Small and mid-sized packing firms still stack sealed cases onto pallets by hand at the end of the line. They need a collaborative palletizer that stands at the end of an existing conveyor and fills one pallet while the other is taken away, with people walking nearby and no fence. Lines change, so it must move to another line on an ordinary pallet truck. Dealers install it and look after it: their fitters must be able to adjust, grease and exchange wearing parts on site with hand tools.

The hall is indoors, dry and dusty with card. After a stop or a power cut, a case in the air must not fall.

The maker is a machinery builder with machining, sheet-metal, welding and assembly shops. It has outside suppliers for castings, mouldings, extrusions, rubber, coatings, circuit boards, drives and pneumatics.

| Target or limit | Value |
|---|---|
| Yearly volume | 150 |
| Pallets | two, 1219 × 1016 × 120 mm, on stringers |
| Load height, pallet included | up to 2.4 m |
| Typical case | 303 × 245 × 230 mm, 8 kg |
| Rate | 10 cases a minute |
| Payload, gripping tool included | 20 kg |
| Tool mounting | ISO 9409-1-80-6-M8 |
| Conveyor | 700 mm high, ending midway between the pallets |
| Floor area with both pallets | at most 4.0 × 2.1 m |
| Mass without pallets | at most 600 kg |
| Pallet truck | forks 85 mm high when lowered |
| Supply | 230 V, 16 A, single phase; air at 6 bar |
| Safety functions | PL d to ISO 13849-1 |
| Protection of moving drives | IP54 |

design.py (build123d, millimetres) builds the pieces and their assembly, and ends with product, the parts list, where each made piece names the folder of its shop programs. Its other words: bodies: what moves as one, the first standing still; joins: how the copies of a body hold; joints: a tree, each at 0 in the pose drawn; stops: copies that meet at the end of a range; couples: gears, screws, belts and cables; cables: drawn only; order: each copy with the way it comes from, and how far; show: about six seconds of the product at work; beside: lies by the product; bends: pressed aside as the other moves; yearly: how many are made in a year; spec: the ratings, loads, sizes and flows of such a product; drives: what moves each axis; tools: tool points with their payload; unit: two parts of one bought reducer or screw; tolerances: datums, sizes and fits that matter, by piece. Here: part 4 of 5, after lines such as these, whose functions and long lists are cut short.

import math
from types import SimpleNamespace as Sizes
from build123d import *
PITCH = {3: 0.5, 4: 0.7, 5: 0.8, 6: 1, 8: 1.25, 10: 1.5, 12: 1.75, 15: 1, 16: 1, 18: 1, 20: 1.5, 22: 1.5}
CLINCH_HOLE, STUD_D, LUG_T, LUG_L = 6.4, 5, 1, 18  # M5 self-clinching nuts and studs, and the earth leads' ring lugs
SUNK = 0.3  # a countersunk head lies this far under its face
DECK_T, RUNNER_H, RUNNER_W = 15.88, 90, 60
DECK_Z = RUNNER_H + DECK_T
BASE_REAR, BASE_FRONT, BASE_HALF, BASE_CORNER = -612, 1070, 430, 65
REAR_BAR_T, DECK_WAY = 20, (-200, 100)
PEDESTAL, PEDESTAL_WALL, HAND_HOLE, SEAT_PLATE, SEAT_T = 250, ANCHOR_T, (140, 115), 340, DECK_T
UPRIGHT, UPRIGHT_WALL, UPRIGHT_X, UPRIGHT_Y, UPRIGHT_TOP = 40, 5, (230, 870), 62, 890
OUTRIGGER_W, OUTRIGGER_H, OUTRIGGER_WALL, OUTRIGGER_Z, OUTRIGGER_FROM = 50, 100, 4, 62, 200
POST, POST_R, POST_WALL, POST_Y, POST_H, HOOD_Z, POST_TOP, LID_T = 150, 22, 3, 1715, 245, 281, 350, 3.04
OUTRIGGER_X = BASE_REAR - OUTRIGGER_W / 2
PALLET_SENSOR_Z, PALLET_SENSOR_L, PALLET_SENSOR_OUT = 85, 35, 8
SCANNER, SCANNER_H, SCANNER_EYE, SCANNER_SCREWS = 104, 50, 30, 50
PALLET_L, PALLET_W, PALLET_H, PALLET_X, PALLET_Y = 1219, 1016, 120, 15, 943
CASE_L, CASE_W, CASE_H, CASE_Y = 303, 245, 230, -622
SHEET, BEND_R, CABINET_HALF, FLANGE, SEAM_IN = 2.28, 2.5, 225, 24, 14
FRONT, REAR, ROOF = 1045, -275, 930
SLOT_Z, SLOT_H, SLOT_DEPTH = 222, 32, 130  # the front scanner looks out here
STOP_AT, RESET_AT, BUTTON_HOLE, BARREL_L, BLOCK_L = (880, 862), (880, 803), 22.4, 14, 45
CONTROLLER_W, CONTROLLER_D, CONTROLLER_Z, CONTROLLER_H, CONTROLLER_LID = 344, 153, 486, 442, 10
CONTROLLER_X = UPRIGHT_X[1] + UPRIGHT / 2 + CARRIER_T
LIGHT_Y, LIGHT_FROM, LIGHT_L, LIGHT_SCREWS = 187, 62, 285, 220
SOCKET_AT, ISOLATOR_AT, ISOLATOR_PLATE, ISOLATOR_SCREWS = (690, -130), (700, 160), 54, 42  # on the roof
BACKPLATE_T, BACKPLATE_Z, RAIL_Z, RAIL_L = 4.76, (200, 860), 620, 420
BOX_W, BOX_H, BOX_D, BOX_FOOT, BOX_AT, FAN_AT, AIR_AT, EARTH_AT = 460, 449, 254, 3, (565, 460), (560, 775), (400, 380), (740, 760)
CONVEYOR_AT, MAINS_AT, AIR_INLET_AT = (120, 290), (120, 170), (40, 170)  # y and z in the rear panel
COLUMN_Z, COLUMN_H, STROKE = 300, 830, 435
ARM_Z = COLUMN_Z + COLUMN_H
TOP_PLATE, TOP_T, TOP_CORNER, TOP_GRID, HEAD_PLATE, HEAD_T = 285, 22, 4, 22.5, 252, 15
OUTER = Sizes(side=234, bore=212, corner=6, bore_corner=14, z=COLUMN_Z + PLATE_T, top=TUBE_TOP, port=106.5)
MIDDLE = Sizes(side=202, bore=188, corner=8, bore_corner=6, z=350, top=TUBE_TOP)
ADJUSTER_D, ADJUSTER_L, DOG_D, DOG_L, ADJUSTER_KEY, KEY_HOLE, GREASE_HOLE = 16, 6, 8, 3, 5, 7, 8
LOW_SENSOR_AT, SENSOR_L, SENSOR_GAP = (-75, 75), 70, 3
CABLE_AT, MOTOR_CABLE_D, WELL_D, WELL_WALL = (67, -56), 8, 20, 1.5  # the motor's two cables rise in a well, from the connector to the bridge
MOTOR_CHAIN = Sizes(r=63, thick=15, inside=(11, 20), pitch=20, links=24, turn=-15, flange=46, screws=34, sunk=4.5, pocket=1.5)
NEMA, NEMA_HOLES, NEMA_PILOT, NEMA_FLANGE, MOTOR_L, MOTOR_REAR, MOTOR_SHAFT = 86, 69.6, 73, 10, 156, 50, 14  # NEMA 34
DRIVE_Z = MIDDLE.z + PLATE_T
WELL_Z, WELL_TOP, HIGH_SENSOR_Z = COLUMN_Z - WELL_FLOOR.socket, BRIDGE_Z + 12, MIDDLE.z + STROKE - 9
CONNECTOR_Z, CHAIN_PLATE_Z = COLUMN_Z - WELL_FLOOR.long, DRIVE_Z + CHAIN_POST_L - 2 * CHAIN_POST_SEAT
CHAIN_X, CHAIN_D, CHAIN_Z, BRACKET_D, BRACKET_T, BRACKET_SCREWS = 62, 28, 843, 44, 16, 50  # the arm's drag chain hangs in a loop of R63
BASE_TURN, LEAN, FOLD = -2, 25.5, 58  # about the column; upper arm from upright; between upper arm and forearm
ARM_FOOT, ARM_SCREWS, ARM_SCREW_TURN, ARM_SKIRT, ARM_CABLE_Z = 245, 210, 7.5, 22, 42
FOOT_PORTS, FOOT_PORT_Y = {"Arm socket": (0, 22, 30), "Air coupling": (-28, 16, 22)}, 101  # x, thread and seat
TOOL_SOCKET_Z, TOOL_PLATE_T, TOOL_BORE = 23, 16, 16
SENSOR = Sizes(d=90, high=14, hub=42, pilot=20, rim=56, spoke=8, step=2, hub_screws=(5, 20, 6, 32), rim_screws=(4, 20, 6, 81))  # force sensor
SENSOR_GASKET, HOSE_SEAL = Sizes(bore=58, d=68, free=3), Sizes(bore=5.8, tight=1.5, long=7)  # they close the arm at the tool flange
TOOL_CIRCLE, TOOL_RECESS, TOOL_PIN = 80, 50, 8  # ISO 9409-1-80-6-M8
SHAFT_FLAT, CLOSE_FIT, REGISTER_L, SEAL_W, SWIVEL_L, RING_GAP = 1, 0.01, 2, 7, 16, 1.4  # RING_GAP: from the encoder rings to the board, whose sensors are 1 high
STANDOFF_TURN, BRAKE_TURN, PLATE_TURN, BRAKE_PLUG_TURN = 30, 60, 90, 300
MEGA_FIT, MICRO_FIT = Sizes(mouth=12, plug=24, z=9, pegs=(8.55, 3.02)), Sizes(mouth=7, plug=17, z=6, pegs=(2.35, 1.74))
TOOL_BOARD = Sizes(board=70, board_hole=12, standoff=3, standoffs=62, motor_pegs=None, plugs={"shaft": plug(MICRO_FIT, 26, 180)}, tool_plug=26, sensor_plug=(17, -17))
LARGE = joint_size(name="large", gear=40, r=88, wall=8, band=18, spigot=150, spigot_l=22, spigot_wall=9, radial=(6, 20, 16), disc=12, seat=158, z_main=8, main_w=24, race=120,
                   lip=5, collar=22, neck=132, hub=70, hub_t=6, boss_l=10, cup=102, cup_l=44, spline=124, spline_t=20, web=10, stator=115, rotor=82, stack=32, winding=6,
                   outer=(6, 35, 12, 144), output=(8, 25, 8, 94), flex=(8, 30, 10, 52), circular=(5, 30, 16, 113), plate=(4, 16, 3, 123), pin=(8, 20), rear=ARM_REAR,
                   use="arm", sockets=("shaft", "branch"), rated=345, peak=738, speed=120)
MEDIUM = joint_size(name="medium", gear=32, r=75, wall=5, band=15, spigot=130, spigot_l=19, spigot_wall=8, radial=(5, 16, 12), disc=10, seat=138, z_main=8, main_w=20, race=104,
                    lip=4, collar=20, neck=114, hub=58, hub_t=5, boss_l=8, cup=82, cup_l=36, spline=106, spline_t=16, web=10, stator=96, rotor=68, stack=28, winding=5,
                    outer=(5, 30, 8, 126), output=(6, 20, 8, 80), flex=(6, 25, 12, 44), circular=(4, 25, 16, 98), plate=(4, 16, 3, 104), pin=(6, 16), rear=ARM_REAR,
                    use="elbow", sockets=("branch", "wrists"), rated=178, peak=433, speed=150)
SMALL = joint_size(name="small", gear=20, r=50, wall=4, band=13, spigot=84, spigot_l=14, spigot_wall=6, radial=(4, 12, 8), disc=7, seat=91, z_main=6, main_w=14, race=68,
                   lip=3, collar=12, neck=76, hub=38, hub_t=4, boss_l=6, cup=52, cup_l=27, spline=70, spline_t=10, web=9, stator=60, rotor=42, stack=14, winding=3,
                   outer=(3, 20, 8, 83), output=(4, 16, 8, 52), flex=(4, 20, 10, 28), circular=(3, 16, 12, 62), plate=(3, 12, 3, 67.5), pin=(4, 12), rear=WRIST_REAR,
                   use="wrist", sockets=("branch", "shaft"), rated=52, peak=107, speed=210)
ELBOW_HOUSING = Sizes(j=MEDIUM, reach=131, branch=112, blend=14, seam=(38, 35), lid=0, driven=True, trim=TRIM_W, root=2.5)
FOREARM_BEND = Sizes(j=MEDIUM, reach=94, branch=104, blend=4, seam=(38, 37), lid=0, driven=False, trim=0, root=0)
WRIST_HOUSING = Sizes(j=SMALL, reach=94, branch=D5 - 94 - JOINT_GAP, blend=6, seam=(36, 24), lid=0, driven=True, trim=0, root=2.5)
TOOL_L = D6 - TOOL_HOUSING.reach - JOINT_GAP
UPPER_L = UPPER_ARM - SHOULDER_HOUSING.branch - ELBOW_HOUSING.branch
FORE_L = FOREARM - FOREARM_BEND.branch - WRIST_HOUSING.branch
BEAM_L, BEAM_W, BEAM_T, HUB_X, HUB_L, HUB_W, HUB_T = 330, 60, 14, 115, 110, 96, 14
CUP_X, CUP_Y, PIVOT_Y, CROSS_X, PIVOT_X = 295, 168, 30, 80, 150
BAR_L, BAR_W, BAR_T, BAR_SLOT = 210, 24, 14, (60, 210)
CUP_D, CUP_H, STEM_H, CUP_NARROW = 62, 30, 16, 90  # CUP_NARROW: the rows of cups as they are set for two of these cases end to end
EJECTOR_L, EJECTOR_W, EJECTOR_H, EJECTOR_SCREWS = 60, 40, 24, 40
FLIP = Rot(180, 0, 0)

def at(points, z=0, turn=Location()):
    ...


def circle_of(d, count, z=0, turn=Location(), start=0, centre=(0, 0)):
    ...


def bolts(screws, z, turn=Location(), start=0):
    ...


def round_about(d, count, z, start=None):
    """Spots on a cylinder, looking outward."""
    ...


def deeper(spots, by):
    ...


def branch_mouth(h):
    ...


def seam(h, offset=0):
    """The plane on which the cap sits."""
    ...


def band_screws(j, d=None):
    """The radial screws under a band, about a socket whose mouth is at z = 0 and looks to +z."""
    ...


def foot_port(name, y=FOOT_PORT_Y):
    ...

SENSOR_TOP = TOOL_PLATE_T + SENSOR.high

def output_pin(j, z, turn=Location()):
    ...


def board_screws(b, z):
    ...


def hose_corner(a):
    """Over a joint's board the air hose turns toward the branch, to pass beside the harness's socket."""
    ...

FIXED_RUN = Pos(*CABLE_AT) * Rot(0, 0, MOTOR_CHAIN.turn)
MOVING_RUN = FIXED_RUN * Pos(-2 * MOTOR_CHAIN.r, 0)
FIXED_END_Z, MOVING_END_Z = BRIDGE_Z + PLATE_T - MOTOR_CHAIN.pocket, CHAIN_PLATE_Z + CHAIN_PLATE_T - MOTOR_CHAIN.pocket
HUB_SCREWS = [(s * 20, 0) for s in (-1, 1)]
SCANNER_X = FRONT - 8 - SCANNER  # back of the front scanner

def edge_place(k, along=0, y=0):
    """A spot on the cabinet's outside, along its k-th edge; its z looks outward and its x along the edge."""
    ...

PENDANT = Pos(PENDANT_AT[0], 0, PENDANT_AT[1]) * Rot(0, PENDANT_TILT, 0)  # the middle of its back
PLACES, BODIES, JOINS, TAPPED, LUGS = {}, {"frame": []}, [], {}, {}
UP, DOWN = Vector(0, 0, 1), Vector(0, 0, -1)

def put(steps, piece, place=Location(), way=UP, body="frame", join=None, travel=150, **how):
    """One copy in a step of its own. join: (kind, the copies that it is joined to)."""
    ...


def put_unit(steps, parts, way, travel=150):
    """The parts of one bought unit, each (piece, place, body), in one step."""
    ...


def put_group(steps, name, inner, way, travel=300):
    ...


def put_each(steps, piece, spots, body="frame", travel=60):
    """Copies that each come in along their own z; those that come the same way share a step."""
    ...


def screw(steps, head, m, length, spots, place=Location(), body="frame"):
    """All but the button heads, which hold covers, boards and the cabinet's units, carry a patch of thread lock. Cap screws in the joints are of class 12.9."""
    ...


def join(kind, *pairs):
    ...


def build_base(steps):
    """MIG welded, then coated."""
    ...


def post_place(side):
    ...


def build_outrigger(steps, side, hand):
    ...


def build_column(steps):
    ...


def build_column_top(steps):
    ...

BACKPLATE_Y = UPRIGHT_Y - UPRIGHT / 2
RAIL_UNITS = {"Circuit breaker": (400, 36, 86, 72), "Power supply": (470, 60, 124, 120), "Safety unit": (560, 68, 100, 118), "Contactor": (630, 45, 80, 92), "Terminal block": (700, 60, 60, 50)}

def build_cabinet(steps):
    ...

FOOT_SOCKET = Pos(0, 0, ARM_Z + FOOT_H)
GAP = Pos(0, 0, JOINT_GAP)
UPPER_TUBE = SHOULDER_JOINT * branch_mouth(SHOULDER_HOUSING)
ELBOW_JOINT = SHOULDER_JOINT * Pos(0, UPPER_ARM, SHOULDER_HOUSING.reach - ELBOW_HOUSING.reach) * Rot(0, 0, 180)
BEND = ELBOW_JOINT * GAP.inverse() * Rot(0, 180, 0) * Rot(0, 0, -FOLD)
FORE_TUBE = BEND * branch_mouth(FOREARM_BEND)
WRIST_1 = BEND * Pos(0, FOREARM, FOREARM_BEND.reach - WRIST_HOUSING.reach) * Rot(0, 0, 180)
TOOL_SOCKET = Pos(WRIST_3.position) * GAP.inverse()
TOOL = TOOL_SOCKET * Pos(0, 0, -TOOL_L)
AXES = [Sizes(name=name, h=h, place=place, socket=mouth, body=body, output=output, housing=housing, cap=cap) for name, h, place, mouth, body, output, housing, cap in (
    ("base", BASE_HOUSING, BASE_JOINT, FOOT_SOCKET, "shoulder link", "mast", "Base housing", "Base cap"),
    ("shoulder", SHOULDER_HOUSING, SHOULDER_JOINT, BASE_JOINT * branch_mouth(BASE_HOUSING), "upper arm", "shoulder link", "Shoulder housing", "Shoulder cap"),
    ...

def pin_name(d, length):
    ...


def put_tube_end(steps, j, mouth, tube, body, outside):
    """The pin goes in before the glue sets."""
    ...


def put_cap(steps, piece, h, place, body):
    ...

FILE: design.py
def build_joint(a):
    """The drive is built as a cartridge, and goes into its housing from the mouth."""
    j, b, place, out, spin = a.h.j, a.h.j.rear, a.place, a.socket * GAP, f"{a.name} rotor"
    back, size, bearing, drive, joint = place.z_axis.direction, j.name, [], [], []

    def ball_bearing(z):
        return put_unit(drive, [(f"Ball bearing {b.bearing_name} outer ring", place * Pos(0, 0, z), a.body), (f"Ball bearing {b.bearing_name} inner ring", place * Pos(0, 0, z), spin)], back)

    support = put(drive, f"Motor support {size}", place, body=a.body)
    outer, inner = ball_bearing(j.z_web + j.web - 7)
    shaft = put(drive, f"Rotor shaft {size}", place, back, spin, ("press", inner))
    stator, rotor = put_unit(drive, [(f"Stator {size}", place, a.body), (f"Rotor {size}", place, spin)], back)
    rear_outer, rear_inner = ball_bearing(j.z_end - 2)
    join("press", (rear_inner, shaft))
    join("glue", (outer, support), (stator, support), (rotor, shaft))  # retaining compound, as in all round seats of a joint that are glued
    put(drive, f"Bearing plate {size}", place, back, a.body, ("glue", rear_outer))
    screw(drive, "Cap", *j.plate[:2], bolts(j.plate, j.z_brake, start=PLATE_TURN), place, a.body)
    brake = place * Pos(0, 0, j.z_brake)
    _, disc = put_unit(drive, [(f"Brake {j.use}", brake, a.body), (f"Brake disc {j.use}", brake, spin)], back)
    screw(drive, "Cap", *b.brake_screws[:2], bolts(b.brake_screws, b.brake_l, start=BRAKE_TURN), brake, a.body)
    put(drive, f"Motor encoder ring {b.name}", brake * Pos(0, 0, b.brake_l + 0.5), back, spin, ("glue", shaft))
    _, flexspline, wave, _ = put_unit(drive, [(f"Circular spline {size}", place, a.body), (f"Flexspline {size}", out, a.output), (f"Wave generator {size}", place, spin), (f"Shaft seal {size}", place, spin)], -back)
    join("glue", (disc, shaft), (wave, shaft))  # the flats carry the torque
    screw(drive, "Cap", *j.circular[:2], bolts(j.circular, j.z_web - j.spline_t, FLIP), place, a.body)
    _, race = put_unit(bearing, [(f"Main bearing outer ring {size}", place, a.body), (f"Main bearing inner ring {size}", out, a.output)], -back)
    # The dowel is pressed in with the inner ring's back on a ring anvil, so that the rollers carry none of the force
    put(bearing, pin_name(*j.pin), out * output_pin(j, j.z_main - j.pin[1] / 2)[0], -back, a.output, ("press", race), travel=30)
    put_group(drive, f"{a.name} main bearing", bearing, -back, 150)
    tube = put(drive, f"Hollow shaft {size}", out, -back, a.output, travel=200)
    screw(drive, "Cap", *j.flex[:2], bolts(j.flex, j.z_main - j.hub_t, FLIP), out, a.output)
    put(drive, f"Output encoder ring {b.name}", out * Pos(0, 0, j.z_board - RING_GAP), back, a.output, ("glue", tube))
    put_each(drive, f"Standoff {b.name}", [place * s for s in board_screws(b, j.z_brake)], a.body)
    put(drive, f"Drive board {j.use}", place * Pos(0, 0, j.z_board), back, a.body)
    screw(drive, "Button", 3, 6, board_screws(b, j.z_board + 1.6), place, a.body)

    housing = put(joint, a.housing, place, body=a.body)
    put_group(joint, f"{a.name} drive", drive, -back, 200)
    screw(joint, "Cap", *j.outer[:2], bolts(j.outer, j.z_main + j.outer[0] + 0.5, FLIP), place, a.body)
    put(joint, f"Output flange {size}", out, -back, a.output)
    screw(joint, "Cap", *j.output[:2], bolts(j.output, j.z_main - j.disc, FLIP), out, a.output)
    put(joint, f"Lip seal {size}", place, -back, a.body, ("press", housing), travel=40)
    put(joint, "Hose swivel", hose_corner(a), (place * seam(a.h).location).z_axis.direction, a.body, travel=60)
    put_cap(joint, a.cap, a.h, place, a.body)
    a.motor, a.gear = [stator, rotor], [wave, flexspline]
    return joint


def close_socket(steps, j, mouth, body):
    """The radial screws, and the band that covers them."""
    screw(steps, "Countersunk", *j.radial[:2], deeper(band_screws(j), SUNK), mouth, body)
    put(steps, f"Band {j.name}", mouth, body=body, in_place="opened")  # a closed ring, like the trim rings: stretched over the socket beforehand and slid home now


def build_arm(steps):
    base, shoulder, elbow, *wrists = AXES
    foot = []
    put(foot, "Arm foot", Pos(0, 0, ARM_Z), body="mast")
    for name in FOOT_PORTS:
        put_each(foot, name, [Pos(0, 0, ARM_Z) * foot_port(name)], "mast")
    put_group(steps, "arm foot", foot, UP, 60)
    screw(steps, "Cap", 10, 40, circle_of(ARM_SCREWS, 6, ARM_Z + ARM_SKIRT, start=ARM_SCREW_TURN), body="mast")
    put(steps, "Trim ring large", FOOT_SOCKET * Pos(0, 0, -LARGE.band), body="mast", in_place="opened")
    for a in (base, shoulder):
        put_group(steps, f"{a.name} joint", build_joint(a), a.socket.z_axis.direction, 80)
        close_socket(steps, LARGE, a.socket, a.output)

    upper, fore, along = [], [], UPPER_TUBE.z_axis.direction
    top, tip = ELBOW_JOINT * branch_mouth(ELBOW_HOUSING), WRIST_1 * branch_mouth(WRIST_HOUSING)
    tube = put(upper, "Upper arm tube", UPPER_TUBE, body="upper arm")
    put_tube_end(upper, LARGE, UPPER_TUBE, tube, "upper arm", 2 * LARGE.r - 0.4)
    put_tube_end(upper, MEDIUM, top, tube, "upper arm", 2 * MEDIUM.r - 0.4)
    put_group(steps, "upper arm tube", upper, along, 80)
    close_socket(steps, LARGE, UPPER_TUBE, "upper arm")
    put_group(steps, "elbow joint", build_joint(elbow), along, 80)
    close_socket(steps, MEDIUM, top, "upper arm")
    put(steps, "Trim ring medium", ELBOW_JOINT * FLIP, body="upper arm", join=("press", "Elbow housing-1"), in_place="opened")  # it grips by its own stretch
    put(steps, "Forearm bend", BEND, BEND.z_axis.direction, "forearm", travel=80)
    close_socket(steps, MEDIUM, elbow.socket, "forearm")
    put_cap(steps, "Forearm cap", FOREARM_BEND, BEND, "forearm")
    along = FORE_TUBE.z_axis.direction
    tube = put(fore, "Forearm tube", FORE_TUBE, body="forearm")
    put_tube_end(fore, MEDIUM, FORE_TUBE, tube, "forearm", 2 * MEDIUM.r - 0.4)
    put_tube_end(fore, SMALL, tip, tube, "forearm", 2 * SMALL.r + 2)
    put_group(steps, "forearm tube", fore, along, 80)
    close_socket(steps, MEDIUM, FORE_TUBE, "forearm")
    for a in wrists:
        mouth = a.place * branch_mouth(a.h)
        put_group(steps, f"{a.name} joint", build_joint(a), -mouth.z_axis.direction, 50)
        close_socket(steps, SMALL, mouth, a.body)

    flange, board = [], TOOL * Pos(0, 0, SENSOR_TOP + TOOL_BOARD.standoff)
    put(flange, "Sensor housing", TOOL, body="tool")
    sensor = put(flange, "Force sensor", TOOL, DOWN, "tool")
    screw(flange, "Countersunk", *SENSOR.rim_screws[:2], bolts(SENSOR.rim_screws, TOOL_PLATE_T + SENSOR.step + SUNK, FLIP), TOOL, "tool")
    put_each(flange, "Board spacer", [TOOL * s for s in board_screws(TOOL_BOARD, SENSOR_TOP)], "tool")
    put(flange, "Tool board", board, UP, "tool")
    screw(flange, "Button", 3, 10, board_screws(TOOL_BOARD, 1.6), board, "tool")
    put(flange, "Sensor gasket", TOOL * Pos(0, 0, TOOL_PLATE_T + SENSOR.step - SENSOR_GASKET.free), DOWN, "tool", ("glue", sensor))
    tool = put(flange, "Tool flange", TOOL, DOWN, "tool")
    screw(flange, "Countersunk", *SENSOR.hub_screws[:2], bolts(SENSOR.hub_screws, 6 + SUNK, FLIP), TOOL, "tool")
    put(flange, "Hose seal", TOOL * Pos(0, 0, 6), DOWN, "tool", ("press", tool))
    put_each(flange, "Tool socket", [TOOL_SOCKET * s for s in round_about(2 * SMALL.r, 1, -TOOL_SOCKET_Z, 90)], "tool")
    put(flange, "Dowel pin", TOOL * Pos(TOOL_CIRCLE / 2, 0, -10), DOWN, "tool", ("press", tool))
    put_group(steps, "tool flange", flange, DOWN, 50)
    close_socket(steps, SMALL, TOOL_SOCKET, "tool")


BAR_Z = -BEAM_T - HUB_T
# Each arm: its hub's turn, its pivot and its cup, from the hub's side of the gripper
ARMS = [(turn, Vector(x, s * PIVOT_Y, BAR_Z), Vector(cup, s * CUP_Y, BAR_Z)) for turn in (0, 180) for x, cup in ((CROSS_X, CROSS_X), (PIVOT_X, CUP_X)) for s in (-1, 1)]


def arm_place(turn, pivot, cup):
    return TOOL * Rot(0, 0, turn) * Plane(pivot, cup - pivot, UP).location


def build_gripper(steps):
    hand = []
    put(hand, "Gripper beam", TOOL, body="tool")
    for turn in (0, 180):
        hub = TOOL * Rot(0, 0, turn) * Pos(HUB_X, 0, -BEAM_T)
        put(hand, "Gripper hub", hub, DOWN, "tool")
        screw(hand, "Cap", 8, 20, at(HUB_SCREWS, BEAM_T - 6), hub, "tool")
        put(hand, "Ejector", hub * Pos(0, 0, -HUB_T), DOWN, "tool")
        screw(hand, "Cap", 4, 30, at([(0, s * EJECTOR_SCREWS / 2) for s in (-1, 1)], 4 - HUB_T - EJECTOR_H, FLIP), hub, "tool")
    for k, (turn, pivot, cup) in enumerate(ARMS, 1):
        place, body = arm_place(turn, pivot, cup), f"cup {k}"
        stem = place * Pos((cup - pivot).length, 0, -BAR_T)
        put(hand, "Gripper arm", place, DOWN, "tool")
        screw(hand, "Cap", 8, 25, [Pos(0, 0, -BAR_T) * FLIP], place, "tool")
        put(hand, "Cup stem", stem, DOWN, body)
        put(hand, "Elbow fitting", stem * Pos(0, 0, BAR_T) * Rot(0, 0, math.copysign(90, cup.Y * (HUB_X - pivot.X))), UP, body, travel=30)
        put_unit(hand, [(piece, stem * Pos(0, 0, -STEM_H), body) for piece in ("Suction cup bellows", "Suction cup lip")], DOWN, 40)
    put_group(steps, "gripper", hand, DOWN, 60)
    screw(steps, "Cap", 8, 20, circle_of(TOOL_CIRCLE, 6, 6 - BEAM_T, FLIP, 30), TOOL, "tool")


def build_palletizer():
    steps = []
    build_base(steps)
    build_column(steps)
    build_cabinet(steps)
    build_column_top(steps)
    build_arm(steps)
    build_gripper(steps)
    for side, hand in ((-1, "right"), (1, "left")):
        build_outrigger(steps, side, hand)
    pallets = [put(steps, "Pallet", Pos(PALLET_X, side * PALLET_Y), Vector(1, 0, 0)) for side in (-1, 1)]
    for k in range(4):
        put(steps, "Case", Pos(PALLET_X + (k - 1.5) * (CASE_L + 1), CASE_Y, PALLET_H), join=("rests", pallets[0]))
    return steps


ORDER = build_palletizer()


def copies(piece, shape):
    """The piece at each of its places. Its tapped holes are noted as its threads."""
    TAPPED[piece] = [thread(False, h.d, h.at, h.at + h.along * h.thread) for h in getattr(shape, "holes", []) if h.thread]
    return [shape.moved(place) for place in PLACES[piece]]


def thread(male, d, start, end):
    return {"male": male, "d": d, "pitch": PITCH[d], "from": start, "to": end}


# ======== Cables and hoses: each is a list of (body, corner)
def cable(d, finish, corners_, bend=3.3):
    """Rounds the corners to so many diameters, as far as the runs between them allow."""
    points = [Vector(p) for _, p in corners_]
    runs = [b - a for a, b in zip(points, points[1:])]
    backs = [0, *(bend * d * math.tan(math.radians(a.get_angle(b)) / 2) for a, b in zip(runs, runs[1:])), 0]
    through = []
    for k, run in enumerate(runs):
        way, share = run.normalized(), min(1, run.length / (backs[k] + backs[k + 1] + 1e-9))
        through.append([corners_[k][0], points[k] + way * backs[k] * share, way])
        if run.length > backs[k] + backs[k + 1] + 2:
            through.append([corners_[k + 1][0], points[k + 1] - way * backs[k + 1], way])
    return {"d": d, "finish": finish, "through": through}


def on(body, place, *points):
    return [(body, (place * Pos(p)).position) for p in points]


def fixed(*points):
    return on("frame", Location(), *points)


def plug_run(body, board, p, *beyond):
    """From a socket's mouth, so far along its mated plug."""
    return on(body, board * p.place, *((0, y, p.kind.z) for y in (p.kind.mouth, *beyond)))


def shaft_run(a, socket="shaft"):
    """The harness, from in front of a joint through its hollow shaft to a plug on its board."""
    j, b = a.h.j, a.h.j.rear
    p, y = b.plugs[socket], -b.way / 4
    return on(a.output, a.place, (0, y, -8)) + on(a.body, a.place, (0, y, j.z_board + p.kind.z)) + plug_run(a.body, a.place * Pos(0, 0, j.z_board), p, p.kind.plug)[::-1]


def branch_run(a):
    """The harness, from the board's other plug toward the branch."""
    p = a.h.j.rear.plugs["branch"]
    return plug_run(a.body, a.place * Pos(0, 0, a.h.j.z_board), p, p.kind.plug + 2)


def slack(a):
    """In front of each joint the harness lies in a spare turn, which takes up the joint's twist."""
    r = 0.26 * a.h.j.spigot
    z = -0.7 * a.h.j.spigot_l - 0.04 * a.h.j.spigot + 2
    return on(a.output, a.socket, *((x * r, y * r, z) for x, y in ((1, -0.8), (1, 1), (-1, 1), (-1, -0.3))))


def hose_run(a):
    """The air hose, through the hollow shaft to its swivel, and from the swivel on over the board toward the branch."""
    b, corner = a.h.j.rear, hose_corner(a)
    return (on(a.output, a.place, (0, b.way / 4, -8)) + on(a.body, corner, (0, 0, -9)),
            on(a.body, corner, (0, SWIVEL_L, 0), (0, 0.33 * b.board, 0)) + on(a.body, a.place, (0.2 * b.board, b.board / 2 + b.way / 4, a.h.j.z_board + 16)))

def arm_cables():
    base, shoulder, elbow, *wrists = AXES
    foot, chain, board = Pos(0, 0, ARM_Z), Pos(-CHAIN_X, (TOP_PLATE + BRACKET_D) / 2, ARM_Z - TOP_T / 2), TOOL * Pos(0, 0, SENSOR_TOP + TOOL_BOARD.standoff)

    def entry(name, x, high):
        """From the drag chain to a port in the foot."""
        return on("mast", chain, (x, 0, 0), (x, 0, TOP_T / 2 + ARM_CABLE_Z)) + on("mast", foot * foot_port(name), (0, 0, high + 22), (0, 0, high))

    def inside(name):
        return on("mast", foot * foot_port(name), (0, 0, -BARREL_L), (0, 0, -60))

    def upper(x):
        return on("upper arm", UPPER_TUBE, (x, 0, 10), (x, 0, UPPER_L - 10))

    def fore(x):
        return on("forearm", BEND, (x, 0, FOREARM_BEND.reach)) + on("forearm", FORE_TUBE, (x, 0, 20), (x, 0, FORE_L - 20))

    harness = [(8, entry("Arm socket", 5, 20)), (8, inside("Arm socket") + slack(base) + shaft_run(base)), (8, branch_run(base) + slack(shoulder) + shaft_run(shoulder)),
               (8, branch_run(shoulder) + upper(-12) + branch_run(elbow)[::-1]), (5, (slack(elbow) + shaft_run(elbow, "wrists"))[::-1] + fore(-8) + branch_run(wrists[0])[::-1]),
               *((5, (branch_run(b) + slack(a) + shaft_run(a))[::-1]) for a, b in zip(wrists, wrists[1:])),
               (5, (plug_run("tool", board, TOOL_BOARD.plugs["shaft"], MICRO_FIT.plug) + slack(wrists[2]) + shaft_run(wrists[2]))[::-1])]
    (base_in, base_out), (shoulder_in, shoulder_out), (elbow_in, elbow_out), *wrist_runs = map(hose_run, AXES)
    hoses = [entry("Air coupling", -6, 14), inside("Air coupling") + on("mast", foot * Rot(0, 0, BASE_TURN), (0, 5, ARM_CABLE_Z)) + base_in, base_out + shoulder_in, shoulder_out + upper(12) + elbow_out[::-1],
             elbow_in[::-1] + fore(8) + wrist_runs[0][1][::-1], *(a[0][::-1] + b[1][::-1] for a, b in zip(wrist_runs, wrist_runs[1:])),
             wrist_runs[2][0][::-1] + on("tool", TOOL, (0, 0, SENSOR_TOP), (0, 0, EJECTOR_Z), (HUB_X - EJECTOR_W / 2, 2, EJECTOR_Z))]
    leads = []
    for a in AXES:
        j, b = a.h.j, a.h.j.rear
        d, middle = b.notch[2] - 1, (b.notch[0] + j.stator / 2) / 2
        leads += [cable(d, "black rubber", on(a.body, a.place, (middle, 0, j.z_end - 3), (middle, 0, j.z_end + 2), (b.motor_plug, 0, j.z_brake + 4), (b.motor_plug, 0, j.z_board))),
                  cable(2, "red plastic", on(a.body, a.place * Rot(0, 0, BRAKE_PLUG_TURN), (b.brake / 2, 0, j.z_brake + 3), (b.brake / 2 + 5, 0, j.z_brake + 3), (b.brake / 2 + 5, 0, j.z_board)))]
    leads += [cable(3, "black rubber", on("tool", board, (0, SMALL.r - 9, 3.3), (0, TOOL_BOARD.tool_plug, 3.3))),  # to the tool socket
              cable(2, "black rubber", on("tool", board, (*TOOL_BOARD.sensor_plug, -TOOL_BOARD.standoff - 2), (*TOOL_BOARD.sensor_plug, 0)))]  # from the force sensor
    return [*(cable(d, "grey plastic", way) for d, way in harness), *leads, *(cable(6, HOSE, way) for way in hoses)]


def gripper_cables():
    inner = HUB_X - EJECTOR_W / 2
    lines = [cable(6, HOSE, on("tool", TOOL, (inner, -8, EJECTOR_Z), (-inner, -8, EJECTOR_Z))), cable(4, "black rubber", on("tool", TOOL, (inner, -15, EJECTOR_Z - 7), (-inner, -15, EJECTOR_Z - 7))),
             cable(4, "black rubber", on("tool", TOOL, (0, SMALL.r + 3, TOOL_L - TOOL_SOCKET_Z), (0, 70, TOOL_L - TOOL_SOCKET_Z), (0, 70, EJECTOR_Z), (30, 14, EJECTOR_Z), (inner, 14, EJECTOR_Z)))]
    for k, ((turn, pivot, cup), elbow) in enumerate(zip(ARMS, PLACES["Elbow fitting"]), 1):  # each hose bows out, and so follows its cup along the slot
        side, x = math.copysign(1, cup.Y), HUB_X + (9 if pivot.X > HUB_X else -7)
        lines.append(cable(6, HOSE, on(f"cup {k}", elbow, (-18, 0, 20), (-42, 0, 20)) + on("tool", TOOL * Rot(0, 0, turn), (x, side * 58, EJECTOR_Z - 6), (x, side * EJECTOR_L / 2, EJECTOR_Z - 6))))
    return lines


def motor_cables():
    """From the connector up the well, side by side through the chain, and down into the motor's rear cover."""
    c, start, end = MOTOR_CHAIN, FIXED_END_Z + BRACKET_T, MOVING_END_Z + BRACKET_T
    top = (start + end + c.links * c.pitch - math.pi * c.r) / 2 + c.r

    def arch(d, finish, y, down_to):
        return cable(d, finish, on("frame", FIXED_RUN, (0, y, start)) + on("middle stage", FIXED_RUN, (0, y, top)) + on("middle stage", MOVING_RUN, (0, y, top), (0, y, down_to)), c.r / d)

    def lead(y):
        run = arch(MOTOR_CABLE_D, "black rubber", y, DRIVE_Z + MOTOR_L + MOTOR_REAR)
        run["through"].insert(0, ["frame", (FIXED_RUN * Pos(0, y, CONNECTOR_Z + BARREL_L)).position, UP])
        return run

    return [arch(c.thick, "black plastic", 0, end), *(lead(s * (MOTOR_CABLE_D / 2 + 0.2)) for s in (-1, 1))]


def lift_cables():
    x, y = CABLE_AT
    y0, y1, bottom = (OUTER.side + BRACKET_D) / 2, (TOP_PLATE + BRACKET_D) / 2, CHAIN_Z - STROKE - CHAIN_X - 10
    chain = fixed((CHAIN_X, y0, CHAIN_Z)) + on("middle stage", Location(), (CHAIN_X, y0, bottom), (-CHAIN_X, y1, bottom)) + on("mast", Location(), (-CHAIN_X, y1, ARM_Z - TOP_T / 2))
    run, tip, under = DECK_Z + 42, OUTER.bore / 2 + 0.5 + SENSOR_L, CONTROLLER_X + 40

    def to_controller(y, z):
        return [(CONTROLLER_X - 40, y, z), (under, y, 400), (under, y, CONTROLLER_Z)]

    upper = fixed((tip, 0, HIGH_SENSOR_Z), (tip + 15, 0, HIGH_SENSOR_Z), (tip + 15, 0, run + 20), (PEDESTAL, -10, run + 20), *to_controller(-10, run + 20))
    lower = fixed((*LOW_SENSOR_AT, MIDDLE.z - SENSOR_GAP - SENSOR_L), (*LOW_SENSOR_AT, run + 20), (60, -20, run + 20), *to_controller(-20, run + 20))
    feed = fixed((x, y, CONNECTOR_Z - 20), (x, y, run), (x + 45, y + 20, run), (PEDESTAL, y + 20, run), *to_controller(y + 20, run))
    return [*motor_cables(), cable(3, "black rubber", upper), cable(3, "black rubber", lower), cable(10, "black rubber", feed),
            cable(CHAIN_D, "black plastic", chain)]


def cabinet_cables():
    black, face, lane, block = "black rubber", BACKPLATE_Y - BACKPLATE_T - BOX_FOOT, CABINET_HALF - 22, ROOF - SHEET - BLOCK_L
    chain = (CHAIN_X, OUTER.side / 2 + BRACKET_D, CHAIN_Z)

    def unit(name, dx, z, depth=22):
        """From a rail unit's terminals, up or down to the height z."""
        x, _, high, _ = RAIL_UNITS[name]
        return [(x + dx, BACKPLATE_Y + depth, RAIL_Z + math.copysign(high / 2, z - RAIL_Z)), (x + dx, BACKPLATE_Y + depth, z)]

    def box(x, z):
        return [(x, BACKPLATE_Y + 60, z), (x, face, z)]

    def controller(dx, y, z):
        """Past the upright, and up into the motion controller's underside."""
        return [(UPRIGHT_X[1] - 80, y, z), (CONTROLLER_X + dx, y, z), (CONTROLLER_X + dx, y, CONTROLLER_Z)]

    mains = [(10, [(BASE_REAR - 260, MAINS_AT[0], 5), (BASE_REAR - 110, MAINS_AT[0], 5), (BASE_REAR - 50, MAINS_AT[0], DECK_Z + 8), (REAR - 150, MAINS_AT[0], DECK_Z + 8), (REAR - 80, *MAINS_AT),
                   (REAR + 60, *MAINS_AT), (-150, 185, MAINS_AT[1]), (310, 185, MAINS_AT[1]), (310, 185, 835), (ISOLATOR_AT[0] - 8, ISOLATOR_AT[1], 835), (ISOLATOR_AT[0] - 8, ISOLATOR_AT[1], block)]),
             (8, [(ISOLATOR_AT[0] + 8, ISOLATOR_AT[1], block), (ISOLATOR_AT[0] + 8, ISOLATOR_AT[1], 810), (460, 130, 810), *unit("Circuit breaker", 0, 730)[::-1]]),
             (8, unit("Circuit breaker", 0, 525) + unit("Terminal block", -22, 525)[::-1]), (5, unit("Terminal block", -8, 540, 10) + unit("Power supply", 0, 540, 10)[::-1]),
             (8, unit("Terminal block", 8, 440) + [(708, BACKPLATE_Y + 60, 400), *box(708, 350)]), (8, unit("Terminal block", 0, 700) + unit("Contactor", 10, 700)[::-1]),
             (8, unit("Contactor", 10, 470, 55) + controller(30, 105, 430))]
    low = [(4, unit("Power supply", 15, 700) + unit("Safety unit", -25, 700)[::-1]), (3, unit("Power supply", -15, FAN_AT[1], 15) + [(FAN_AT[0] - 60, BACKPLATE_Y + 15, FAN_AT[1])]),
           (4, unit("Safety unit", 25, 690) + unit("Contactor", -12, 690)[::-1]), (5, unit("Safety unit", 25, 500, 60) + box(585, 460)), (5, box(640, 400)[::-1] + controller(55, 120, 400)),
           (4, [(AIR_AT[0] + 40, BACKPLATE_Y + 45, AIR_AT[1]), (AIR_AT[0] + 80, BACKPLATE_Y + 45, AIR_AT[1]), (AIR_AT[0] + 130, 135, AIR_AT[1]), *controller(80, 135, AIR_AT[1])]),
           (5, unit("Safety unit", 0, 480, 75) + [(UPRIGHT_X[1] - 160, 150, 415), *controller(105, 150, 415)]), (5, unit("Power supply", 20, 450, 80) + [(UPRIGHT_X[1] - 160, 165, 445), *controller(105, 165, 445)]),
           (8, box(540, 310)[::-1] + [(480, 170, 310), (150, 170, 520), (150, lane, CHAIN_Z - 40), (CHAIN_X, lane, CHAIN_Z), chain]),
           (5, unit("Safety unit", 12, 260, 85) + [(SCANNER_X + 30, 127, SLOT_Z - 25), (SCANNER_X + 30, SCANNER / 2, SLOT_Z - 25)]),
           (6, [(*SOCKET_AT, ROOF - BARREL_L), (*SOCKET_AT, 760), (830, SOCKET_AT[1], 760), (830, SOCKET_AT[1], 450), (CONTROLLER_X + 30, SOCKET_AT[1], 450), (CONTROLLER_X + 30, SOCKET_AT[1], CONTROLLER_Z)]),
           (6, [(REAR + BARREL_L, *CONVEYOR_AT), (REAR + 60, *CONVEYOR_AT), (-170, 195, CONVEYOR_AT[1] + 40), (200, 195, CONVEYOR_AT[1] + 40), (700, 160, 370), *controller(55, 160, 370)]),
           (6, [(*SOCKET_AT, ROOF + 20), (*SOCKET_AT, ROOF + 50), (SOCKET_AT[0] + 35, SOCKET_AT[1], ROOF + 50), *((PENDANT * Pos(-25, -120, z)).position for z in (-30, 0))])]
    for side in (-1, 1):
        post, light, y = post_place(side), edge_place(1, LIGHT_FROM + LIGHT_L / 2, side * LIGHT_Y), side * (CABINET_HALF - SHEET - BLOCK_L)
        x0, y0 = DECK_WAY[0], DECK_WAY[1] + side * 4
        low.append((5, unit("Safety unit", side * 6 - 15, 230 + side * 6, 85) + [(200, lane, 230 + side * 6), (x0, lane, 230 + side * 6), (x0, y0, DECK_Z + 45), (x0, y0, RUNNER_H / 2), (OUTRIGGER_X, y0, RUNNER_H / 2),
                       (OUTRIGGER_X, side * OUTRIGGER_FROM, 52), (OUTRIGGER_X, side * 400, 52), (OUTRIGGER_X + 9, side * (POST_Y - 200), OUTRIGGER_Z),
                       *((post * Pos(x, 0, z)).position for x, z in ((-88, OUTRIGGER_Z), (-20, OUTRIGGER_Z), (-20, POST_H - SCANNER_H)))]))
        eye, y0 = OUTRIGGER_X + OUTRIGGER_W / 2 + PALLET_SENSOR_OUT - PALLET_SENSOR_L, DECK_WAY[1] + side * 2
        low.append((3, [(eye, side * PALLET_Y, PALLET_SENSOR_Z), (eye - 12, side * PALLET_Y, PALLET_SENSOR_Z), (eye - 12, side * 400, 52), (OUTRIGGER_X - 6, side * OUTRIGGER_FROM, 52), (OUTRIGGER_X - 6, y0, RUNNER_H / 2 - 4.5),
                        (x0 + 4.5, y0, RUNNER_H / 2 - 4.5), (x0 + 4.5, y0, DECK_Z + 45), (x0 + 4.5, lane, 210 + side * 3), (200, lane, 210 + side * 3), (700, 140 + side * 3, 340), *controller(120, 140 + side * 3, 340)]))
        lead = (light * Pos(0, 0, -25)).position
        low.append((3, [light.position, lead, (lead.X, lead.Y, CONTROLLER_Z - 30), (lead.X, side * 150, CONTROLLER_Z - 30), (lead.X, side * 150, CONTROLLER_Z)]))
        for k, (x, z) in enumerate((STOP_AT, RESET_AT)):
            over = [(x - 50, y - side * 25, z), (x - 90, -60, 900 + 6 * k), (x - 150, 110, 900 + 6 * k)] if side < 0 else [(x - 80, y - 25, z)]
            low.append((4, [(x, y, z), (x, y - side * 18, z), *over, *unit("Safety unit", 10 * k + 5 * side - 5, 760 + 8 * k, 70)[::-1]]))
    air = [(8, [(BASE_REAR - 200, AIR_INLET_AT[0], 4), (BASE_REAR - 110, AIR_INLET_AT[0], 4), (BASE_REAR - 50, AIR_INLET_AT[0], DECK_Z + 7), (REAR - 150, AIR_INLET_AT[0], DECK_Z + 7), (REAR - 70, *AIR_INLET_AT),
                (REAR + 45, *AIR_INLET_AT), (-150, 165, 140), (270, 165, 140), (290, BACKPLATE_Y + 30, AIR_AT[1]), (AIR_AT[0] - 40, BACKPLATE_Y + 30, AIR_AT[1])]),
           (6, [(AIR_AT[0] + 20, BACKPLATE_Y + 55, AIR_AT[1]), (AIR_AT[0] + 20, 150, AIR_AT[1]), (170, 185, 560), (170, lane + 8, CHAIN_Z - 40), (CHAIN_X + 10, lane + 8, CHAIN_Z), (chain[0] + 10, *chain[1:])])]
    earth = unit("Terminal block", 24, EARTH_AT[1] - 6, 6)
    return [*(cable(d, black, fixed(*way)) for d, way in mains + low), *(cable(d, HOSE, fixed(*way)) for d, way in air), cable(4, EARTH, fixed(*earth))]


def earth_leads():
    """From the earth bar to the base and to each panel. The doors' leads hang in a loop, so that a door can be set aside; the skirt's stays under the scanner's slot."""
    down, low = (UPRIGHT_X[1] - 70, 185), DECK_Z + 35
    ways = {"Base": [(*down, low), (down[0], -10, low)], "Side panel left": [(*down, 260)], "Side panel right": [(*down, low), (down[0], -185, low)],
            "Door left": [(*down, low), (700, 120, low - 20), (680, 195, 210)], "Door right": [(*down, low), (760, -60, low - 20), (680, -185, low)],
            "Front skirt": [(*down, low), (970, 150, low - 13)], "Front apron": [(*down, 370), (990, 185, 380)], "Front panel": [(*down, 440), (990, 185, 460)],
            "Roof front": [(*down, 870), (850, 150, 890)], "Roof": [(640, 120, 905), (470, 0, 905)], "Roof rear": [(640, 190, 700), (150, 190, 700), (-200, 190, 700), (-230, 0, 720)],
            "Rear panel": [(640, 190, 720), (300, 190, 250), (-215, 190, 240), (-235, 70, 240)]}
    leads = []
    for k, (name, way) in enumerate(ways.items()):
        x = EARTH_AT[0] + 50 - 9 * k
        lug = [(LUGS[name] * Pos(p)).position for p in ((LUG_L + 30, 0, 14), (LUG_L + 10, 0, 2.5), (LUG_L, 0, 2.5))]
        leads.append(cable(4, EARTH, fixed((x, BACKPLATE_Y + 11, EARTH_AT[1]), (x, 175, EARTH_AT[1]), *way, *lug)))
    return leads


HOSE, EARTH, EJECTOR_Z = "#7fb8e6 plastic", "#9acd32 plastic", BAR_Z - EJECTOR_H / 2


# ======== The pieces
S235, DC01, C45, ALUMINIUM = "mild steel S235", "steel DC01", "steel C45", "aluminium 6061-T6"
BLACK, GREY, SILVER, BLUE_GREY, BLUE, GREY_CAP = "#1d1e20 paint", "#75787c paint", "anodised aluminium", "#4a6272 anodised aluminium", "#9cc3dd plastic", "#75787c plastic"
STANDARD = {"Cap": "ISO4762", "Button": "ISO7380", "Countersunk": "ISO10642", "Set": "ISO4026"}


def made(material, finish, **more):
    return {"material": material, "finish": finish, **more}


def bought(what, finish, material, grams, *threads, **more):
    return {"bought": what, "finish": finish, "material": material, "grams": grams, "threads": list(threads), **more}


def barrel(d):
    return thread(True, d, (0, 0, 0), (0, 0, -BARREL_L))


PIECES = {
    # Base, outriggers and posts
    "Deck": made(S235, BLACK),
    "Rear bar": made(S235, BLACK),
    "Middle runner": made(S235, BLACK),
    "Side runner": made(S235, BLACK),
    "Corner foot": made(S235, BLACK),
    "Anchor plate": made(S235, BLACK),
    "Pedestal wall": made(S235, BLACK),
    "Bolt sleeve": made(S235, BLACK),
    "Roof brace": made(S235, BLACK),
    "Column seat": made(S235, BLACK),
    "Upright": made(S235, BLACK),
    "Frame rail": made(S235, BLACK),
    "Controller carrier": made(S235, BLACK),
    "Outrigger right": made(S235, BLACK),
    "Outrigger left": made(S235, BLACK),
    "Scanner post": made(S235, BLACK),
    "Hood spine": made(S235, BLACK),
    "Scanner hood": made(S235, BLACK),
    "Hood lid": made(S235, BLACK),
    "Post link": made(S235, BLACK),
    "Pallet stop": made(S235, BLACK),
    "Safety scanner": bought("safety laser scanner 24 V 5 W, 275 degrees", "#f2c200 plastic", "aluminium", 550),
    "Scanner window": bought("safety laser scanner 24 V 5 W, 275 degrees", "black plastic", "PC", 120),
    "Pallet sensor": bought("diffuse light sensor M18, short, 24 V, 100 mm with background suppression", "nickel", "brass", 30, thread(True, 18, (0, 0, 0), (0, 0, -PALLET_SENSOR_L))),
    "Grommet": bought("cable grommet for a 20 mm hole in 3 mm sheet", "black rubber", "rubber EPDM", 2),
    "Cable bush": bought("slit cable bush for a 20 mm hole", "black rubber", "rubber EPDM", 3),
    # Cabinet
    "Side panel right": made(DC01, BLACK),
    "Side panel left": made(DC01, BLACK),
    "Door": made(DC01, BLACK),
    "Front skirt": made(DC01, BLACK),
    "Front apron": made(DC01, BLACK),
    "Front panel": made(DC01, BLACK),
    "Roof front": made(DC01, BLACK),
    "Roof": made(DC01, BLACK),
    "Roof rear": made(DC01, BLACK),
    "Rear panel": made(DC01, BLACK),
    "Cord cover": made(DC01, BLACK),
    "Scanner bracket": made(DC01, BLACK),
    "Pendant holder": made(S235, BLACK),
    "Door strip": made(S235, BLACK),
    "Back plate": made(S235, "zinc steel"),
    "Motion controller": bought("motion controller 100-240 V 1200 W with stepper drive 10 A, safe torque off and 24 V brake output", "#3d5566 paint", "aluminium", 9500),
    "Controller lid": bought("motion controller 100-240 V 1200 W with stepper drive 10 A, safe torque off and 24 V brake output", "black plastic", "ABS", 400),
    "Controller light ring": bought("motion controller 100-240 V 1200 W with stepper drive 10 A, safe torque off and 24 V brake output", "white plastic", "PC", 10),
    "Arm control box": bought("arm control box 100-240 V, 48 V 30 A out, with safety inputs, brake chopper and resistor", "grey paint", "steel", 12000),
    "Pendant": bought("touch pendant 13 inch 24 V 15 W with stop button", "black plastic", "ABS", 1500),
    "Pendant screen": bought("touch pendant 13 inch 24 V 15 W with stop button", "#e8eef2 plastic", "touch display", 240),
    "Pendant stop button": bought("touch pendant 13 inch 24 V 15 W with stop button", "red plastic", "PA6", 20),
    "Light strip": bought("LED light bar 24 V 4 W", "white plastic", "PC", 60),
    "Stop button": bought("emergency stop button M22, twist to release", "red plastic", "PA6", 30, barrel(22)),
    "Stop legend": bought("legend plate 60 for M22 stop button", "#f2c200 plastic", "ABS", 5),
    "Reset button": bought("reset push button M22", "#2a62c9 plastic", "PA6", 15, barrel(22)),
    "Mains isolator": bought("lockable isolator handle M22", "black plastic", "PA6", 45, barrel(22)),
    "Contact block": bought("contact block with M22 ring nut, two poles 230 V 16 A", "black plastic", "PA6", 40, thread(False, 22, (0, 0, 0), (0, 0, BARREL_L))),
    "Mains gland": bought("cable gland M20 x 1.5 with strain relief", "black plastic", "PA6", 12, barrel(20)),
    "Air inlet": bought("bulkhead push-in fitting M16 x 1 for 8 mm hose", "nickel", "brass", 35, barrel(16)),
    "Pendant socket": bought("panel socket M22, 12 pins", "nickel", "brass", 70, barrel(22)),
    "Conveyor socket": bought("panel socket M22, 12 pins", "nickel", "brass", 70, barrel(22)),
    "Cable brush": bought("brush strip for a cable slot 60 x 40, self-adhesive", "black plastic", "PA6", 12),
    "Nut M16": bought("thin lock nut M16 x 1", "nickel", "brass", 4, thread(False, 16, (0, 0, 0), (0, 0, 4))),
    "Nut M18": bought("thin lock nut M18 x 1", "nickel", "brass", 8, thread(False, 18, (0, 0, 0), (0, 0, 4))),
    "Nut M20": bought("thin lock nut M20 x 1.5", "nickel", "brass", 8, thread(False, 20, (0, 0, 0), (0, 0, 5))),
    "Nut M22": bought("thin lock nut M22 x 1.5", "nickel", "brass", 11, thread(False, 22, (0, 0, 0), (0, 0, 5))),
    "Door lock": bought("quarter-turn lock M22", "chrome", "zinc", 50, barrel(22)),
    "Lock cam": bought("cranked cam for a quarter-turn lock", "zinc steel", "steel", 45),
    "DIN rail": bought("DIN rail 35 x 7.5, 420 long", "zinc steel", "steel", 150),
    "Circuit breaker": bought("circuit breaker C16, two poles, 230 V", "white plastic", "PA6", 230),
    "Power supply": bought("rail power supply 230 V to 24 V 10 A 240 W", "grey plastic", "PA6", 900),
    "Safety unit": bought("two-channel safety controller 24 V 5 W, PL d", "#f2c200 plastic", "PA6", 400),
    "Contactor": bought("safety contactor 230 V 16 A, coil 24 V", "grey plastic", "PA6", 350),
    "Terminal block": bought("terminal blocks 4 mm2 with earth terminal", "grey plastic", "PA6", 130),
    "Earth bar": bought("earth bar with fourteen terminals", "brass", "brass", 140),
    "Earth stud": {"bought": "STUD M5x12"},
    "Earth nut": {"bought": "ISO4032 M5"},
    "Ring lug": bought("crimp ring lug M5 for 2.5 mm2", "nickel", "copper", 2),
    "Clinch nut": {"bought": "CLINCH M5"},
    "Fan": bought("fan 120 mm 24 V 3 W", "black plastic", "PBT", 160),
    "Air unit": bought("filter-regulator 10 bar with lockable hand shut-off valve and pressure switch 24 V", "grey plastic", "aluminium", 650),
    # Lift column
    "Foot plate": made(ALUMINIUM, BLUE_GREY),
    "Head plate": made(ALUMINIUM, BLUE_GREY),
    "Top plate": made(ALUMINIUM, BLUE_GREY),
    "Outer tube": made(ALUMINIUM, BLUE_GREY, threads=[]),
    "Middle tube": made(ALUMINIUM, BLUE_GREY, threads=[]),
    "Inner tube": made(ALUMINIUM, BLUE_GREY, threads=[]),
    "Drive plate": made(ALUMINIUM, "aluminium"),
    "Nut plate": made(ALUMINIUM, "aluminium"),
    "Bridge": made(ALUMINIUM, "aluminium"),
    "Bridge rod": made(C45, "steel"),
    "Lower stop": made(ALUMINIUM, "aluminium"),
    "Upper stop": made(ALUMINIUM, "aluminium"),
    "Guide pad": made("acetal (POM)", "white plastic"),
    "Mouth pad": made("acetal (POM)", "white plastic"),
    "Pad adjuster": made("stainless steel 303", "steel", threads=[thread(True, ADJUSTER_D, (0, 0, 0), (0, 0, -ADJUSTER_L))]),
    "Cable well": made(ALUMINIUM, "aluminium"),
    "Well floor": made(ALUMINIUM, "aluminium"),
    "Chain post": made(ALUMINIUM, "aluminium"),
    "Chain plate": made(ALUMINIUM, "aluminium"),
    "Outer wiper": made("rubber NBR", "black rubber"),
    "Middle wiper": made("rubber NBR", "black rubber"),
    "Key port plug": bought("flush plug for a 7 mm hole", "black rubber", "rubber EPDM", 0.2),
    "Grease port plug": bought("flush plug for an 8 mm hole", "black rubber", "rubber EPDM", 0.2),
    "Key socket plug": bought("flush plug for a 5 mm hexagon socket", "black rubber", "rubber EPDM", 0.1),
    "Chain bracket": bought("end bracket for a 28 mm drag chain, R63", "black plastic", "PA6", 65),
    "Hollow dowel": bought("hollow dowel 10 x 8.3 x 12, hardened", "steel", "steel", 2.3),
    "Lift motor": bought("stepper motor NEMA 34, 10 A, 12 N m, with tapped flange, encoder and 24 V brake", "black paint", "steel", 6200),
    "Lift motor shaft": bought("stepper motor NEMA 34, 10 A, 12 N m, with tapped flange, encoder and 24 V brake", "steel", "steel", 120),
    "Climbing screw": bought("lead screw Tr20 x 4 left hand with flanged nut and catch nut", "steel", "steel", 1130, thread(True, 15, (0, 0, -1), (0, 0, -7))),
    "Climbing nut": bought("lead screw Tr20 x 4 left hand with flanged nut and catch nut", "bronze", "bronze", 240),
    "Climbing catch nut": bought("lead screw Tr20 x 4 left hand with flanged nut and catch nut", "bronze", "bronze", 55),
    "Lifting screw": bought("lead screw Tr20 x 4 right hand with flanged nut and catch nut", "steel", "steel", 1130, thread(True, 15, (0, 0, -1), (0, 0, -7))),
    "Lifting nut": bought("lead screw Tr20 x 4 right hand with flanged nut and catch nut", "bronze", "bronze", 240),
    "Lifting catch nut": bought("lead screw Tr20 x 4 right hand with flanged nut and catch nut", "bronze", "bronze", 55),
    "Screw support": bought("fixed screw support FK15, paired angular contact bearings", "blackened steel", "steel", 300),
    "Screw support sleeve": bought("fixed screw support FK15, paired angular contact bearings", "steel", "steel", 80),
    "Lock nut": bought("self-locking shaft nut M15 x 1", "steel", "steel", 14, thread(False, 15, (0, 0, 0), (0, 0, 6))),
    "Parallel key": bought("parallel key DIN 6885 A 5 x 5 x 18", "steel", "steel", 3.3),
    "Motor pulley": bought("toothed pulley HTD 8M, 22 teeth, keyed bore 14", "aluminium", "aluminium", 140),
    "Screw pulley": bought("toothed pulley HTD 8M, 21 teeth, keyed bore 14", "aluminium", "aluminium", 125),
    "Toothed belt": bought("toothed belt HTD 8M, 424 long, 20 wide", "black rubber", "rubber", 36),
    "End sensor": bought("inductive sensor M18, 24 V, normally closed, 8 mm on all metals", "nickel", "brass", 60, thread(True, 18, (0, 0, 0), (0, 0, -SENSOR_L))),
    "Upper end sensor": bought("inductive sensor M18, 24 V, normally open, 8 mm on all metals", "nickel", "brass", 60, thread(True, 18, (0, 0, 0), (0, 0, -SENSOR_L))),
    "Motor washer": bought("hardened clamping washer 5.3 x 16 x 3", "blackened steel", "steel", 4),
    "Belt hatch": made(DC01, "zinc steel"),
    "Hatch filter": bought("filter foam 84 x 108 x 10, self-adhesive at its rim", "black rubber", "foam", 3),
    "Column connector": bought("panel socket M18, 17 pins, 10 A", "nickel", "brass", 60, barrel(18)),
    "Motor chain bracket": bought("flange end bracket with cable clamp for a drag chain 11 x 20, R63", "black plastic", "PA6", 8),
    "Grease nipple": bought("funnel grease nipple DIN 3405 A, M6", "zinc steel", "steel", 2, thread(True, 6, (0, 0, 0), (0, 0, -4))),
    # Arm
    "Arm foot": made(ALUMINIUM, SILVER),
    "Arm socket": bought("panel socket M22, 48 V 40 A, with bus pair", "nickel", "brass", 75, barrel(22)),
    "Air coupling": bought("bulkhead push-in coupling M16 x 1 for 6 mm hose", "nickel", "brass", 30, barrel(16)),
    "Hose swivel": bought("rotary push-in elbow for 6 mm hose, 10 bar, 500 rpm", "nickel", "brass", 10),
    "Base housing": made("aluminium A356", GREY),
    "Base cap": made("PC-ABS", GREY_CAP),
    "Base cap gasket": made("foam", "black rubber"),
    "Shoulder housing": made("aluminium A356", GREY),
    "Shoulder cap": made("PC-ABS", BLUE),
    "Shoulder cap gasket": made("foam", "black rubber"),
    "Elbow housing": made("aluminium A356", GREY),
    "Elbow cap": made("PC-ABS", BLUE),
    "Elbow cap gasket": made("foam", "black rubber"),
    "Forearm bend": made("aluminium A356", GREY),
    "Forearm cap": made("PC-ABS", BLUE),
    "Forearm cap gasket": made("foam", "black rubber"),
    "Wrist housing": made("aluminium A356", GREY),
    "Wrist cap": made("PC-ABS", BLUE),
    "Wrist cap gasket": made("foam", "black rubber"),
    "Tool housing": made("aluminium A356", GREY),
    "Tool cap": made("PC-ABS", GREY_CAP),
    "Tool cap gasket": made("foam", "black rubber"),
    "Cap spacer": bought("spacer ring 3.2 x 5 x 1", "steel", "stainless steel", 0.1),
    "Upper arm tube": made(ALUMINIUM, SILVER),
    "Forearm tube": made(ALUMINIUM, SILVER),
    "Tube end large": made(ALUMINIUM, "aluminium"),
    "Tube end medium": made(ALUMINIUM, "aluminium"),
    "Tube end small": made(ALUMINIUM, "aluminium"),
    "Tool flange": made(ALUMINIUM, SILVER),
    "Sensor housing": made(ALUMINIUM, SILVER),
    "Sensor gasket": made("foam", "black rubber"),
    "Hose seal": bought("sealing bush for a 6 mm hose in a 16 mm hole", "black rubber", "rubber EPDM", 1.5),
    "Tool board": made("FR4", "green plastic"),
    "Board spacer": bought("spacer ring 3.2 x 6 x 3", "steel", "stainless steel", 0.5),
    "Band large": made("rubber EPDM", "black rubber"),
    "Band medium": made("rubber EPDM", "black rubber"),
    "Band small": made("rubber EPDM", "black rubber"),
    "Trim ring large": made("rubber EPDM", "#9cc3dd rubber"),
    "Trim ring medium": made("rubber EPDM", "#9cc3dd rubber"),
    "Force sensor": bought("six-axis force and torque sensor 24 V 1 W with CAN, 500 N, 60 N m", "steel", "aluminium", 170),
    "Tool socket": bought("panel socket M8, 8 pins, 24 V 1 A", "nickel", "brass", 6, thread(True, 8, (0, 0, 0), (0, 0, -9))),
    "Dowel pin": {"bought": "ISO2338 8x20"},
    "Dowel pin 4x12": {"bought": "ISO2338 4x12"},
    "Dowel pin 6x16": {"bought": "ISO2338 6x16"},
    "Dowel pin 8x40": {"bought": "ISO2338 8x40"},
    # Large joint
    "Output flange large": made(C45, "blackened steel"),
    "Hollow shaft large": made(C45, "steel"),
    "Rotor shaft large": made(C45, "steel"),
    "Motor support large": made(ALUMINIUM, "aluminium"),
    "Bearing plate large": made(ALUMINIUM, "aluminium"),
    "Circular spline large": bought("strain wave reducer size 40, 100:1, with shaft seal", "steel", "steel", 560),
    "Flexspline large": bought("strain wave reducer size 40, 100:1, with shaft seal", "steel", "steel", 430),
    "Wave generator large": bought("strain wave reducer size 40, 100:1, with shaft seal", "steel", "steel", 705),
    "Shaft seal large": bought("strain wave reducer size 40, 100:1, with shaft seal", "black rubber", "rubber FKM", 14),
    "Main bearing outer ring large": bought("crossed roller bearing 158 x 24 with bolt holes", "steel", "bearing steel", 1250),
    "Main bearing inner ring large": bought("crossed roller bearing 158 x 24 with bolt holes", "steel", "bearing steel", 1450),
    "Stator large": bought("frameless brushless motor 115 x 32, 48 V, 7 N m at 30 A lasting, 9.5 N m at 41 A peak", "copper", "steel", 1100),
    "Rotor large": bought("frameless brushless motor 115 x 32, 48 V, 7 N m at 30 A lasting, 9.5 N m at 41 A peak", "steel", "steel", 480),
    "Lip seal large": bought("lip seal 150 x 158 x 5", "black rubber", "rubber NBR", 12),
    # Medium joint
    "Output flange medium": made(C45, "blackened steel"),
    "Hollow shaft medium": made(C45, "steel"),
    "Rotor shaft medium": made(C45, "steel"),
    "Motor support medium": made(ALUMINIUM, "aluminium"),
    "Bearing plate medium": made(ALUMINIUM, "aluminium"),
    "Circular spline medium": bought("strain wave reducer size 32, 100:1, with shaft seal", "steel", "steel", 400),

    "Flexspline medium": bought("strain wave reducer size 32, 100:1, with shaft seal", "steel", "steel", 250),
    "Wave generator medium": bought("strain wave reducer size 32, 100:1, with shaft seal", "steel", "steel", 315),
    "Shaft seal medium": bought("strain wave reducer size 32, 100:1, with shaft seal", "black rubber", "rubber FKM", 14),
    "Main bearing outer ring medium": bought("crossed roller bearing 138 x 20 with bolt holes", "steel", "bearing steel", 760),
    "Main bearing inner ring medium": bought("crossed roller bearing 138 x 20 with bolt holes", "steel", "bearing steel", 880),
    "Stator medium": bought("frameless brushless motor 96 x 28, 48 V, 4 N m at 22 A lasting, 5.5 N m at 31 A peak", "copper", "steel", 660),
    "Rotor medium": bought("frameless brushless motor 96 x 28, 48 V, 4 N m at 22 A lasting, 5.5 N m at 31 A peak", "steel", "steel", 330),
    "Lip seal medium": bought("lip seal 130 x 138 x 5", "black rubber", "rubber NBR", 9),
    # Small joint
    "Output flange small": made(C45, "blackened steel"),
    "Hollow shaft small": made(C45, "steel"),
    "Rotor shaft small": made(C45, "steel"),
    "Motor support small": made(ALUMINIUM, "aluminium"),
    "Bearing plate small": made(ALUMINIUM, "aluminium"),
    "Circular spline small": bought("strain wave reducer size 20, 100:1, with shaft seal", "steel", "steel", 120),
    "Flexspline small": bought("strain wave reducer size 20, 100:1, with shaft seal", "steel", "steel", 75),
    "Wave generator small": bought("strain wave reducer size 20, 100:1, with shaft seal", "steel", "steel", 75),
    "Shaft seal small": bought("strain wave reducer size 20, 100:1, with shaft seal", "black rubber", "rubber FKM", 6),
    "Main bearing outer ring small": bought("crossed roller bearing 91 x 14 with bolt holes", "steel", "bearing steel", 260),
    "Main bearing inner ring small": bought("crossed roller bearing 91 x 14 with bolt holes", "steel", "bearing steel", 240),
    "Stator small": bought("frameless brushless motor 60 x 14, 48 V, 0.85 N m at 7 A lasting, 1.4 N m at 12 A peak", "copper", "steel", 135),
    "Rotor small": bought("frameless brushless motor 60 x 14, 48 V, 0.85 N m at 7 A lasting, 1.4 N m at 12 A peak", "steel", "steel", 65),
    "Lip seal small": bought("lip seal 84 x 91 x 3", "black rubber", "rubber NBR", 4),
    # Behind the arm motors
    "Ball bearing 6808 outer ring": bought("ball bearing 6808-2RS C3", "steel", "bearing steel", 20),
    "Ball bearing 6808 inner ring": bought("ball bearing 6808-2RS C3", "steel", "bearing steel", 13),
    "Brake arm": bought("spring-applied brake 10 N m, 48 V 10 W", "blackened steel", "steel", 360),
    "Brake disc arm": bought("spring-applied brake 10 N m, 48 V 10 W", "steel", "steel", 35),
    "Brake elbow": bought("spring-applied brake 5 N m, 48 V 10 W", "blackened steel", "steel", 360),
    "Brake disc elbow": bought("spring-applied brake 5 N m, 48 V 10 W", "steel", "steel", 35),
    "Motor encoder ring arm": bought("magnetic nonius ring 65 on hub, 64 and 63 pole pairs", "blackened steel", "steel", 48),
    "Output encoder ring arm": bought("magnetic nonius ring 45, 32 and 31 pole pairs", "blackened steel", "ferrite", 6),
    "Standoff arm": bought("hexagon standoff M3 x 28, male-female", "brass", "brass", 6, thread(True, 3, (0, 0, 0), (0, 0, -6))),
    "Drive board arm": made("FR4", "green plastic"),
    "Drive board elbow": made("FR4", "green plastic"),
    # Behind the wrist motors
    "Ball bearing 6805 outer ring": bought("ball bearing 6805-2RS C3", "steel", "bearing steel", 13),
    "Ball bearing 6805 inner ring": bought("ball bearing 6805-2RS C3", "steel", "bearing steel", 9),
    "Brake wrist": bought("spring-applied brake 1 N m, 48 V 5 W", "blackened steel", "steel", 80),
